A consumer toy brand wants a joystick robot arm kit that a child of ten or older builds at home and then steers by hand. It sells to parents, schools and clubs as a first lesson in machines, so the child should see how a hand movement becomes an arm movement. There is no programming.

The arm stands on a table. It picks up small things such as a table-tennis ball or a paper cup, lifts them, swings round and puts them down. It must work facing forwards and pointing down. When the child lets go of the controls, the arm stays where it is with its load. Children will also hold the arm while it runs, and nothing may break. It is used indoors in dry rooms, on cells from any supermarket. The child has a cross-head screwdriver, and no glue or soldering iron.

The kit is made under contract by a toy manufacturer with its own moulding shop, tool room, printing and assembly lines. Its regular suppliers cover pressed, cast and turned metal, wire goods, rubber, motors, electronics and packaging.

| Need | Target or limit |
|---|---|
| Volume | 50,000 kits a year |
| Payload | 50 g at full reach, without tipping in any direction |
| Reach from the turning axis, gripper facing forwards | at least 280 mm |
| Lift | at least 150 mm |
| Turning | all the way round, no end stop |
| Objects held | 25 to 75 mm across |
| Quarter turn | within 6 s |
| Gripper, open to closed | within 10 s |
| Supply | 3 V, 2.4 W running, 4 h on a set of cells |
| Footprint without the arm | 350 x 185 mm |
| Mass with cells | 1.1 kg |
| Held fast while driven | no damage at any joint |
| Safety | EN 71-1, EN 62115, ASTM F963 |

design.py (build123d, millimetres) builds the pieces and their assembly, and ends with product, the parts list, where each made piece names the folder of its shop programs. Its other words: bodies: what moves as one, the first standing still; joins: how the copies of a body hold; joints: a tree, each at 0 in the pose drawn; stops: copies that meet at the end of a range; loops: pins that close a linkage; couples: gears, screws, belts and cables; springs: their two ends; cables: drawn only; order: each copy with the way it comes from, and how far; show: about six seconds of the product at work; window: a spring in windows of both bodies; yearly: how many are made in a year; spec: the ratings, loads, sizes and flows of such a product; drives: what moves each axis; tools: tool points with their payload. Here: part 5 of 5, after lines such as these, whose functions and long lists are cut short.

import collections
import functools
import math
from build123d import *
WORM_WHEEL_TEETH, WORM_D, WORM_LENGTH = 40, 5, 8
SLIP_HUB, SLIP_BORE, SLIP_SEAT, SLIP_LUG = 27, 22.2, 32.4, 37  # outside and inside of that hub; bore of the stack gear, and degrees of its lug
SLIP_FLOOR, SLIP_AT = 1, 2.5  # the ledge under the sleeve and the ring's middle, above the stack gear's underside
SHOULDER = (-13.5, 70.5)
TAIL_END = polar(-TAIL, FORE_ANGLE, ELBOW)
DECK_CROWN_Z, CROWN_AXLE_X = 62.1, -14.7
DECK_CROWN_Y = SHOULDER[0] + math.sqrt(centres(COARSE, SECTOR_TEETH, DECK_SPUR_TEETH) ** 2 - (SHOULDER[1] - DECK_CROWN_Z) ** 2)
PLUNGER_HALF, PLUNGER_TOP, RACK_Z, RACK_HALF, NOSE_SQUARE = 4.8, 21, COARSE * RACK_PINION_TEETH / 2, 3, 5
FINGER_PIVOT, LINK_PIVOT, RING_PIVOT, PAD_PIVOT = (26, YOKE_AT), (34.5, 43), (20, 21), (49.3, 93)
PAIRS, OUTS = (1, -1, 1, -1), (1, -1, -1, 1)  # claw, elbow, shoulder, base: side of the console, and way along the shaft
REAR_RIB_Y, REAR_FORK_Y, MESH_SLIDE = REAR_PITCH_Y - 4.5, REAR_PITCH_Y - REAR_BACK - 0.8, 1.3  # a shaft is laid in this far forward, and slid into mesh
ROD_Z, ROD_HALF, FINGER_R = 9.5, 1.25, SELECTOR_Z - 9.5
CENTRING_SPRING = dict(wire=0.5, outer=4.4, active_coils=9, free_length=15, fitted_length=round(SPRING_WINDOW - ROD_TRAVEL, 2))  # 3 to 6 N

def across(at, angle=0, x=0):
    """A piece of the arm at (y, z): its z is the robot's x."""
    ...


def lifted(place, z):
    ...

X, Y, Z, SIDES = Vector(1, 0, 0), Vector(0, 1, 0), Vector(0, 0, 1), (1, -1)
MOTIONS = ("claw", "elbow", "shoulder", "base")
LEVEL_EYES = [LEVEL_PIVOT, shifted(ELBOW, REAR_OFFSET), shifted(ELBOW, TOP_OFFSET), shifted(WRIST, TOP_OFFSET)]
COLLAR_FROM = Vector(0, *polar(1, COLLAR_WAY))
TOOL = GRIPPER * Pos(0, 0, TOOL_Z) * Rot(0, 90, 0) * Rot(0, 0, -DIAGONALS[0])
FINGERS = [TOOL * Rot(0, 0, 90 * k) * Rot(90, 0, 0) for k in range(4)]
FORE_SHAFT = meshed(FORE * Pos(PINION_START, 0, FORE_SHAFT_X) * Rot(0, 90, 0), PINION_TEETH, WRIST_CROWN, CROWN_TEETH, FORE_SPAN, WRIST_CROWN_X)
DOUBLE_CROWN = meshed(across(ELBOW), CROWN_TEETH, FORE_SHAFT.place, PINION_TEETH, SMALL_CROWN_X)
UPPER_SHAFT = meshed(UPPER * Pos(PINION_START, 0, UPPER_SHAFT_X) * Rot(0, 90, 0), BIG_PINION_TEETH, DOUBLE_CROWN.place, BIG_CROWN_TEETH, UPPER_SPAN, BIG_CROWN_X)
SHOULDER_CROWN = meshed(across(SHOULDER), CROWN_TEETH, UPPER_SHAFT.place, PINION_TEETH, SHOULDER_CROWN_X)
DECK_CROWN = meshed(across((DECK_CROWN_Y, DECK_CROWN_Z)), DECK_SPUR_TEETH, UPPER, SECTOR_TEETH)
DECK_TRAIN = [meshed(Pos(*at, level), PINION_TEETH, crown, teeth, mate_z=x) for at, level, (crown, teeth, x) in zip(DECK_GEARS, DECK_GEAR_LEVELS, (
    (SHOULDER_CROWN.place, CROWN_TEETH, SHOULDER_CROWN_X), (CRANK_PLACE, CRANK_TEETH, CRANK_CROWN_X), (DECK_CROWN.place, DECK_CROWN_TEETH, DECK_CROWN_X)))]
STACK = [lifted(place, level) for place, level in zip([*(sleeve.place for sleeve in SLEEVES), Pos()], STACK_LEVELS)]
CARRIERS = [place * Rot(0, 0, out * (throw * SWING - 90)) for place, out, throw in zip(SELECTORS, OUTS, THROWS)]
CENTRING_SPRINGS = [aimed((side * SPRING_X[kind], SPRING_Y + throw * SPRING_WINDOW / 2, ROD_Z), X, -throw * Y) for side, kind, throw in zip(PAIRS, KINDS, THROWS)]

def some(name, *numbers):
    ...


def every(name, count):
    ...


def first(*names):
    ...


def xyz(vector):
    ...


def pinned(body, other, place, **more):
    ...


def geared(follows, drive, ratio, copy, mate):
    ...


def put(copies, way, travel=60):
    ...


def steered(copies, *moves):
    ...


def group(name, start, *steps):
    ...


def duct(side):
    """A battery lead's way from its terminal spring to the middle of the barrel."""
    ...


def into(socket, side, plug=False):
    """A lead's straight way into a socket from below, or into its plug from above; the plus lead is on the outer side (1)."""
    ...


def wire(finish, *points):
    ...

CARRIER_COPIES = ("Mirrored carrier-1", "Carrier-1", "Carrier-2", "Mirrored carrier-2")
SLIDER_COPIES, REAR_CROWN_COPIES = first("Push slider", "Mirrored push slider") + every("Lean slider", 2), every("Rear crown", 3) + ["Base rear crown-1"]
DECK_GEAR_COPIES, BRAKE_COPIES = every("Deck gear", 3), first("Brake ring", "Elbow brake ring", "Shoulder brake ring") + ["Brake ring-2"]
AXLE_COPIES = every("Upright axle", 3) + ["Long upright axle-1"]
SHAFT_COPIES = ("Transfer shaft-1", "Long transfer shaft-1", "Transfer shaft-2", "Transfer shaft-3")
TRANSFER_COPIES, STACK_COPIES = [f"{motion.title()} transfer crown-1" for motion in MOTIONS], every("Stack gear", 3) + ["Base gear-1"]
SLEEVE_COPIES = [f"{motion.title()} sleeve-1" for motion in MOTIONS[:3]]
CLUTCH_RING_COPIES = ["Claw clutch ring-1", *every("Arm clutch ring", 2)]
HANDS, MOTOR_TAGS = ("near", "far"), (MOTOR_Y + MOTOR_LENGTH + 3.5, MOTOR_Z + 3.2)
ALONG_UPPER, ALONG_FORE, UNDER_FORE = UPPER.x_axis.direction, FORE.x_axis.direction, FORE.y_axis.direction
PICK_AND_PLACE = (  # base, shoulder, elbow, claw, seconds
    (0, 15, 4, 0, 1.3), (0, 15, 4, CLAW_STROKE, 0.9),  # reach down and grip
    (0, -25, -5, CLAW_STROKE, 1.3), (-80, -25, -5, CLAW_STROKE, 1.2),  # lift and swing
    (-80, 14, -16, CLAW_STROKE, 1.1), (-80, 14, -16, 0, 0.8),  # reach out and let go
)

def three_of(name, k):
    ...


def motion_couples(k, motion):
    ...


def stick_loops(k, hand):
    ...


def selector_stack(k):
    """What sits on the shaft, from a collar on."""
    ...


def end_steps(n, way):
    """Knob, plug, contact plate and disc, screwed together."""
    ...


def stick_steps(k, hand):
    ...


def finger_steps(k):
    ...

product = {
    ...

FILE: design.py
    "loops": [
        pinned("push rod", "forearm", across(TAIL_END, x=22)), pinned("rear link", "triangle", across(LEVEL_EYES[1], x=-24)),
        pinned("front link", "wrist lever", across(LEVEL_EYES[3], x=-24)),
        *[pinned(f"claw link {n}", f"finger {n}", place * Pos(LINK_PIVOT)) for n, place in enumerate(FINGERS, 1)],
        *[pinned(f"{motion} stack gear", f"{motion} sleeve", place * Pos(SLIP_HUB / 2 + 1, 0, SLIP_AT)) for motion, place in zip(MOTIONS[:3], STACK)],
        *[loop for k, hand in enumerate(HANDS) for loop in stick_loops(k, hand)],
        *[pinned(f"{motion} slider", f"{motion} carrier", place * Pos(0, out * FINGER_R, 1.3), type="slot", along=xyz(Z))
          for motion, place, out in zip(MOTIONS, CARRIERS, OUTS)],
    ],

    "couples": [
        geared("selector shaft", "motor", 1 / WORM_WHEEL_TEETH, "Worm wheel-1", "Worm-1"),
        geared("wrist crown", "claw", -math.degrees(1 / RACK_Z), "Wrist crown-1", "Plunger-1"),
        geared("fore shaft", "wrist crown", FORE_SHAFT.ratio, "Arm pinion-3", "Wrist crown-1"),
        geared("fore washer", "wrist", FORE_SHAFT.ratio, "Arm pinion-3", "Wrist crown-1"),
        geared("double crown", "fore shaft", DOUBLE_CROWN.ratio, "Double crown-1", "Arm pinion-2"),
        geared("upper shaft", "double crown", UPPER_SHAFT.ratio, "Elbow pinion-1", "Double crown-1"),
        geared("upper washer", "triangle", UPPER_SHAFT.ratio, "Elbow pinion-1", "Double crown-1"),
        geared("shoulder crown", "upper shaft", SHOULDER_CROWN.ratio, "Shoulder crown-1", "Arm pinion-1"),
        geared("deck crown", "shoulder", DECK_CROWN.ratio, "Deck crown-1", "Sector plate-1"),
        *[geared(f"{motion} deck gear", drive, gear.ratio, copy, f"{drive.capitalize()}-1")
          for motion, drive, gear, copy in zip(MOTIONS, ("shoulder crown", "crank", "deck crown"), DECK_TRAIN, DECK_GEAR_COPIES)],
        *[couple for k, motion in enumerate(MOTIONS) for couple in motion_couples(k, motion)],
    ],
    "springs": [
        {"copy": f"Centring spring-{n}", "from": ["frame", xyz(place.position)],
         "to": [f"{motion} slider", xyz(lifted(place, CENTRING_SPRING["fitted_length"]).position)], "window": True}
        for n, (motion, place) in enumerate(zip(MOTIONS, CENTRING_SPRINGS), 1)
    ],
    # One motor feeds all four, each through its selector and slip clutch
    # Peak is what gears and brake leave of 48 N mm at 150 rpm: at friction 0.2, 27% of it arrives at a deck gear and 42% at the base gear
    # Where the gears run easier, the sleeves' clutch rings slip first
    "drives": [{"joint": joint, "by": first("Motor", "Motor shaft"), "rated": rated, "peak": peak, "speed": speed}
               for joint, rated, peak, speed in (("base", 0.35, 0.5, 20), ("shoulder", 0.5, 0.6, 9.4), ("elbow", 0.35, 0.5, 11), ("claw", 15, 21, 2.1))],
    "tools": [{"on": "Claw nose-1", "at": xyz(lifted(TOOL, PAD_PIVOT[1] - 10).position), "payload_kg": 0.05}],
    # One rail: two D cells in series, 3 V, 0.8 A running and 2.5 A stalled, on 24 AWG leads
    # Plus contact, battery plug, fuse, latching switch (the stop button), motor plug, motor with its capacitor, minus contact; no board, encoder or sensor
    # The sunk plus contact and the keyed plugs let the selector shaft's top turn rearward only: the teeth then push the planets out of mesh when a stick is let go
    "cables": [
        wire("red rubber", *duct(1), (2.9, 223.6, 28.5), (0.2, 227, 27.3), (0, 231, 23), (-4, 235, 13.5), (-8, 239.4, 8.7), (-10.7, 242.7, 9), *into(0, 1)),
        wire("black rubber", *duct(-1), (-2.5, 223.9, 28.2), (0, 228.7, 28.2), (-1.5, 232.5, 25), (-6.8, 233.5, 14.6), (-8.7, 239, 10), (-9.1, 242.5, 9.8), *into(0, -1)),
        wire("red rubber", (-3, 224.2, 35.5), (-3.4, 227.5, 32.9), (-4.8, 231.1, 32.6), (-9.1, 237.2, 36.3), (-11.2, 242.9, 34.9), *into(0, 1, plug=True)),
        wire("red rubber", (2.2, 224.2, 40.1), (2.2, 226, 35), (3.8, 229.7, 33.4), (9, 237, 36.3), (11.2, 242.8, 35), *into(1, 1, plug=True)),
        wire("black rubber", *into(0, -1, plug=True)[::-1], (-8, 243.2, 35.5), (-4.7, 239.2, 37), (0, 237.5, 36.5), (4.7, 239.2, 37), (8, 243.2, 35.5),
             *into(1, -1, plug=True)),
        wire("red rubber", (6, *MOTOR_TAGS), (9, 152, 14), *[(15, y, 5) for y in (172, 195, 218)], (8, 231.5, 6), (8.6, 238, 6.8), (11, 242.5, 8), *into(1, 1)),
        wire("black rubber", (-6, *MOTOR_TAGS), (-2, 154, 14), *[(13, y, 5) for y in (172, 195, 218)], (6.4, 231, 6.5), (7.4, 237.6, 8.4), (9.3, 242.4, 9.4), *into(1, -1)),
    ],
    "order": [
        {"put": ["Drum-1"]}, put("Chassis-1", Z), put(every("Drum screw", 4), Z), put(every("Foot", 4), -Z, 10),
        # Control rods
        *[put(slider, Z) for slider in SLIDER_COPIES], put(every("Centring spring", 4), Z), put(every("Guide plate", 2), Z), put(every("Guide screw", 4), Z),
        put(every("Bell crank", 2), Z), put(every("Bell pin", 2), Z), put(every("Bell screw", 2), Z),
        # Motor and gearbox
        group("motor", first("Motor", "Motor shaft"), put("Worm-1", -Y, 20), put("Capacitor-1", Z, 20)), put("@motor", Z), put("Motor clamp-1", Z),
        put(every("Clamp screw", 2), Z),
        put(AXLE_COPIES, Z), group("base crown", TRANSFER_COPIES[3], put(BRAKE_COPIES[3], -Z, 10)), put(TRANSFER_COPIES[:3], Z), put("@base crown", Z),
        *[group(f"{motion} carrier", CARRIER_COPIES[k], *[put(copy, OUTS[k] * X, 12) for pair in zip(three_of("Planet", k), three_of("Planet pin", k)) for copy in pair])
          for k, motion in enumerate(MOTIONS)],
        group("gearbox", "Selector shaft-1", put("Worm wheel-1", X, 90),
              *[put(copy, side * X, 70) for k, side in enumerate(SIDES) for copy in (*selector_stack(k + 2)[::-1], f"Clutch collar-{k + 1}", *selector_stack(k))],
              put(every("Shaft clip", 2), Z, 10), *[put(f"Output axle-{n}", side * X, 40) for n, side in enumerate(SIDES, 1)],
              *[steered(f"Output-{n}", 10 * out * X, -30 * Y) for n, out in enumerate(OUTS, 1)]),
        put("@gearbox", Z),
        *[step for k, motion in enumerate(MOTIONS)
          for step in (group(f"{motion} transfer", SHAFT_COPIES[k], put(f"Small pinion-{k + 1}", -Y, 15), put(REAR_CROWN_COPIES[k], Y, 15)),
                       steered(f"@{motion} transfer", -MESH_SLIDE * Y, 60 * Z))],
        put(every("Selector cap", 2), Z), put(every("Selector cap screw", 4) + every("Bridge screw", 2), Z), put(every("Side rod", 2), Z),
        # Gear stack
        *[group(f"{motion} clutch", sleeve, put(ring, -Z, 10)) for motion, sleeve, ring in zip(MOTIONS, SLEEVE_COPIES, CLUTCH_RING_COPIES)],
        *[put(copy, Z, 70) for k, motion in enumerate(MOTIONS)
          for copy in (STACK_COPIES[k], *([f"@{motion} clutch"] if k < 3 else []), f"Idler-{k + 1}", f"Idler screw-{k + 1}")],
        put("Front cover-1", Z), put(every("Front cover screw", 3), -Z), put("Side gear-1", -Z), put("Side gear screw-1", -Z),
        *[step for k, hand in enumerate(HANDS) for step in stick_steps(k, hand)],
        # Supply and covers
        group("barrel", "Battery tube-1", put("Battery tube-2", -X),
              *[put(f"{name}-{n}", side * X, 80) for n, side in enumerate(SIDES, 1) for name in ("Tube screw", "Terminal spring")]),
        put("@barrel", Z), put(every("Socket", 2), Z),
        group("switch", "Switch cradle-1", put("Lock pad-1", -Y, 10), put(first("Switch", "Switch plunger"), Z, 20), put("Fuse-1", -X, 20), put("Button-1", Z, 20)),
        group("rear cover", "Rear cover-1", put("Safety lock-1", -X, 25), put("@switch", -Z), put(every("Cradle screw", 2), -Z)),
        put("@rear cover", Z), put(every("Rear cover screw", 2), Z), put("Spine cover-1", Z), put(every("Spine cover screw", 2), Z),
        put(every("Plug", 2), Z), put("Rear cap-1", Z), put("Rear cap screw-1", -Z),
        group("closed end", "Contact disc-2", *end_steps(2, -X), put("Cell spring-1", X, 20)),
        put("Tube sleeve-2", -X, 25), put("@closed end", -X, 25), put(every("End screw", 2), -X, 25),
        group("door", "Contact disc-1", *end_steps(1, X), put(every("Door screw", 2), X, 25), put(every("Retaining washer", 2), -X, 10)),
        group("door sleeve", "Tube sleeve-1", put(every("Door insert", 2), X, 10)),
        put("@door sleeve", X, 25), put("Cell-2", X, 140), put("Cell-1", X, 80), put("@door", X, 25),
        # Arm
        put("Tub-1", Z),
        *[step for k in (2, 1, 0) for step in (group(f"{MOTIONS[k]} brake", DECK_GEAR_COPIES[k], put(BRAKE_COPIES[k], -Z, 10)), put(f"@{MOTIONS[k]} brake", Z))],
        *[group(name, f"Arm shaft-{n}", put(f"Thumb barrel-{n}", way, 70), put(f"Thrust washer-{2 * n - 1}", -way), put(f"Thrust washer-{2 * n}", way),
                put(f"Arm pinion-{n}", -way, 20), put(end, way, 20))
          for name, n, way, end in (("upper shaft", 1, ALONG_UPPER, "Elbow pinion-1"), ("fore shaft", 2, ALONG_FORE, "Arm pinion-3"))],
        group("forearm", "Forearm core-1", put("@fore shaft", -X), put(first("Rear housing", "Front housing"), -X), put(some("Peg cap", 1, 3), UNDER_FORE, 15),
              put(some("Peg cap", 2, 4), -UNDER_FORE, 15)),
        group("arm", "Upper core-1", put("@upper shaft", X), put("Shoulder crown-1", X), put(first("Near plate", "Fork"), X), put(every("Core screw", 4), -X),
              put("Double crown-1", -X),
              put("@forearm", -X), put("Triangle-1", -X), put("Sector plate-1", -X), put(every("Sector screw", 2), -X)),
        group("deck", "Deck-1", put("Deck crown-1", Z), put("Crown axle-1", -X, 40), put("Crank-1", Z),
              put("Pivot pin-3", X, 40), put("Pin collar-3", COLLAR_FROM, 20),
              steered("@arm", 2.4 * Vector(0, SHOULDER[0] - DECK_CROWN_Y, SHOULDER[1] - DECK_CROWN_Z).normalized(), 60 * Z),
              put("Pivot pin-1", X, 40), put("Pivot pin-2", -X, 40), put(every("Pin collar", 2), COLLAR_FROM, 40)),
        put("@deck", Z), put("King screw-1", Z), put(every("Deck screw", 4), Z),
        put("Push rod-1", X), put("Beam-1", X), put(some("Peg cap", 5, 7), UNDER_FORE, 15), put(some("Peg cap", 6, 8), -UNDER_FORE, 15), put(every("Rod screw", 2), X),
        steered("Level link-1", 5.6 * X, 60 * Y), steered("Level link-2", 5.6 * X, 60 * Z), put(some("Link screw", 1, 2, 3), -X),
        # Wrist and claw
        group("gripper", "Lower shell-1", put("Plunger-1", Z), put("Middle plate-1", Z), put("Upper shell-1", Z), put(every("Shell screw", 2), Z),
              put("Link ring-1", -Y), put(every("Ring screw", 2), -Y),
              put("Claw yoke-2", -Y), put("Claw yoke-1", -Y), put("Claw nose-1", -Y), put("Nose screw-1", -Y), *[step for k in range(4) for step in finger_steps(k)]),
        put("@gripper", -Y), put("Wrist crown-1", -X), put("Wrist lever-1", -X), put(["Setting screw-1", "Link screw-4"], -X), put(every("Pivot cap", 2), X),
        put(every("Pivot cap screw", 2), X),
    ],
    "show": [{"move": {"base": base, "shoulder": shoulder, "elbow": elbow, "claw": claw, "motor": -3600 * n}, "seconds": seconds}
             for n, (base, shoulder, elbow, claw, seconds) in enumerate(PICK_AND_PLACE, 1)],
    "spec": {"grams": 1000, "volts": 3, "watts": 2.4},
}
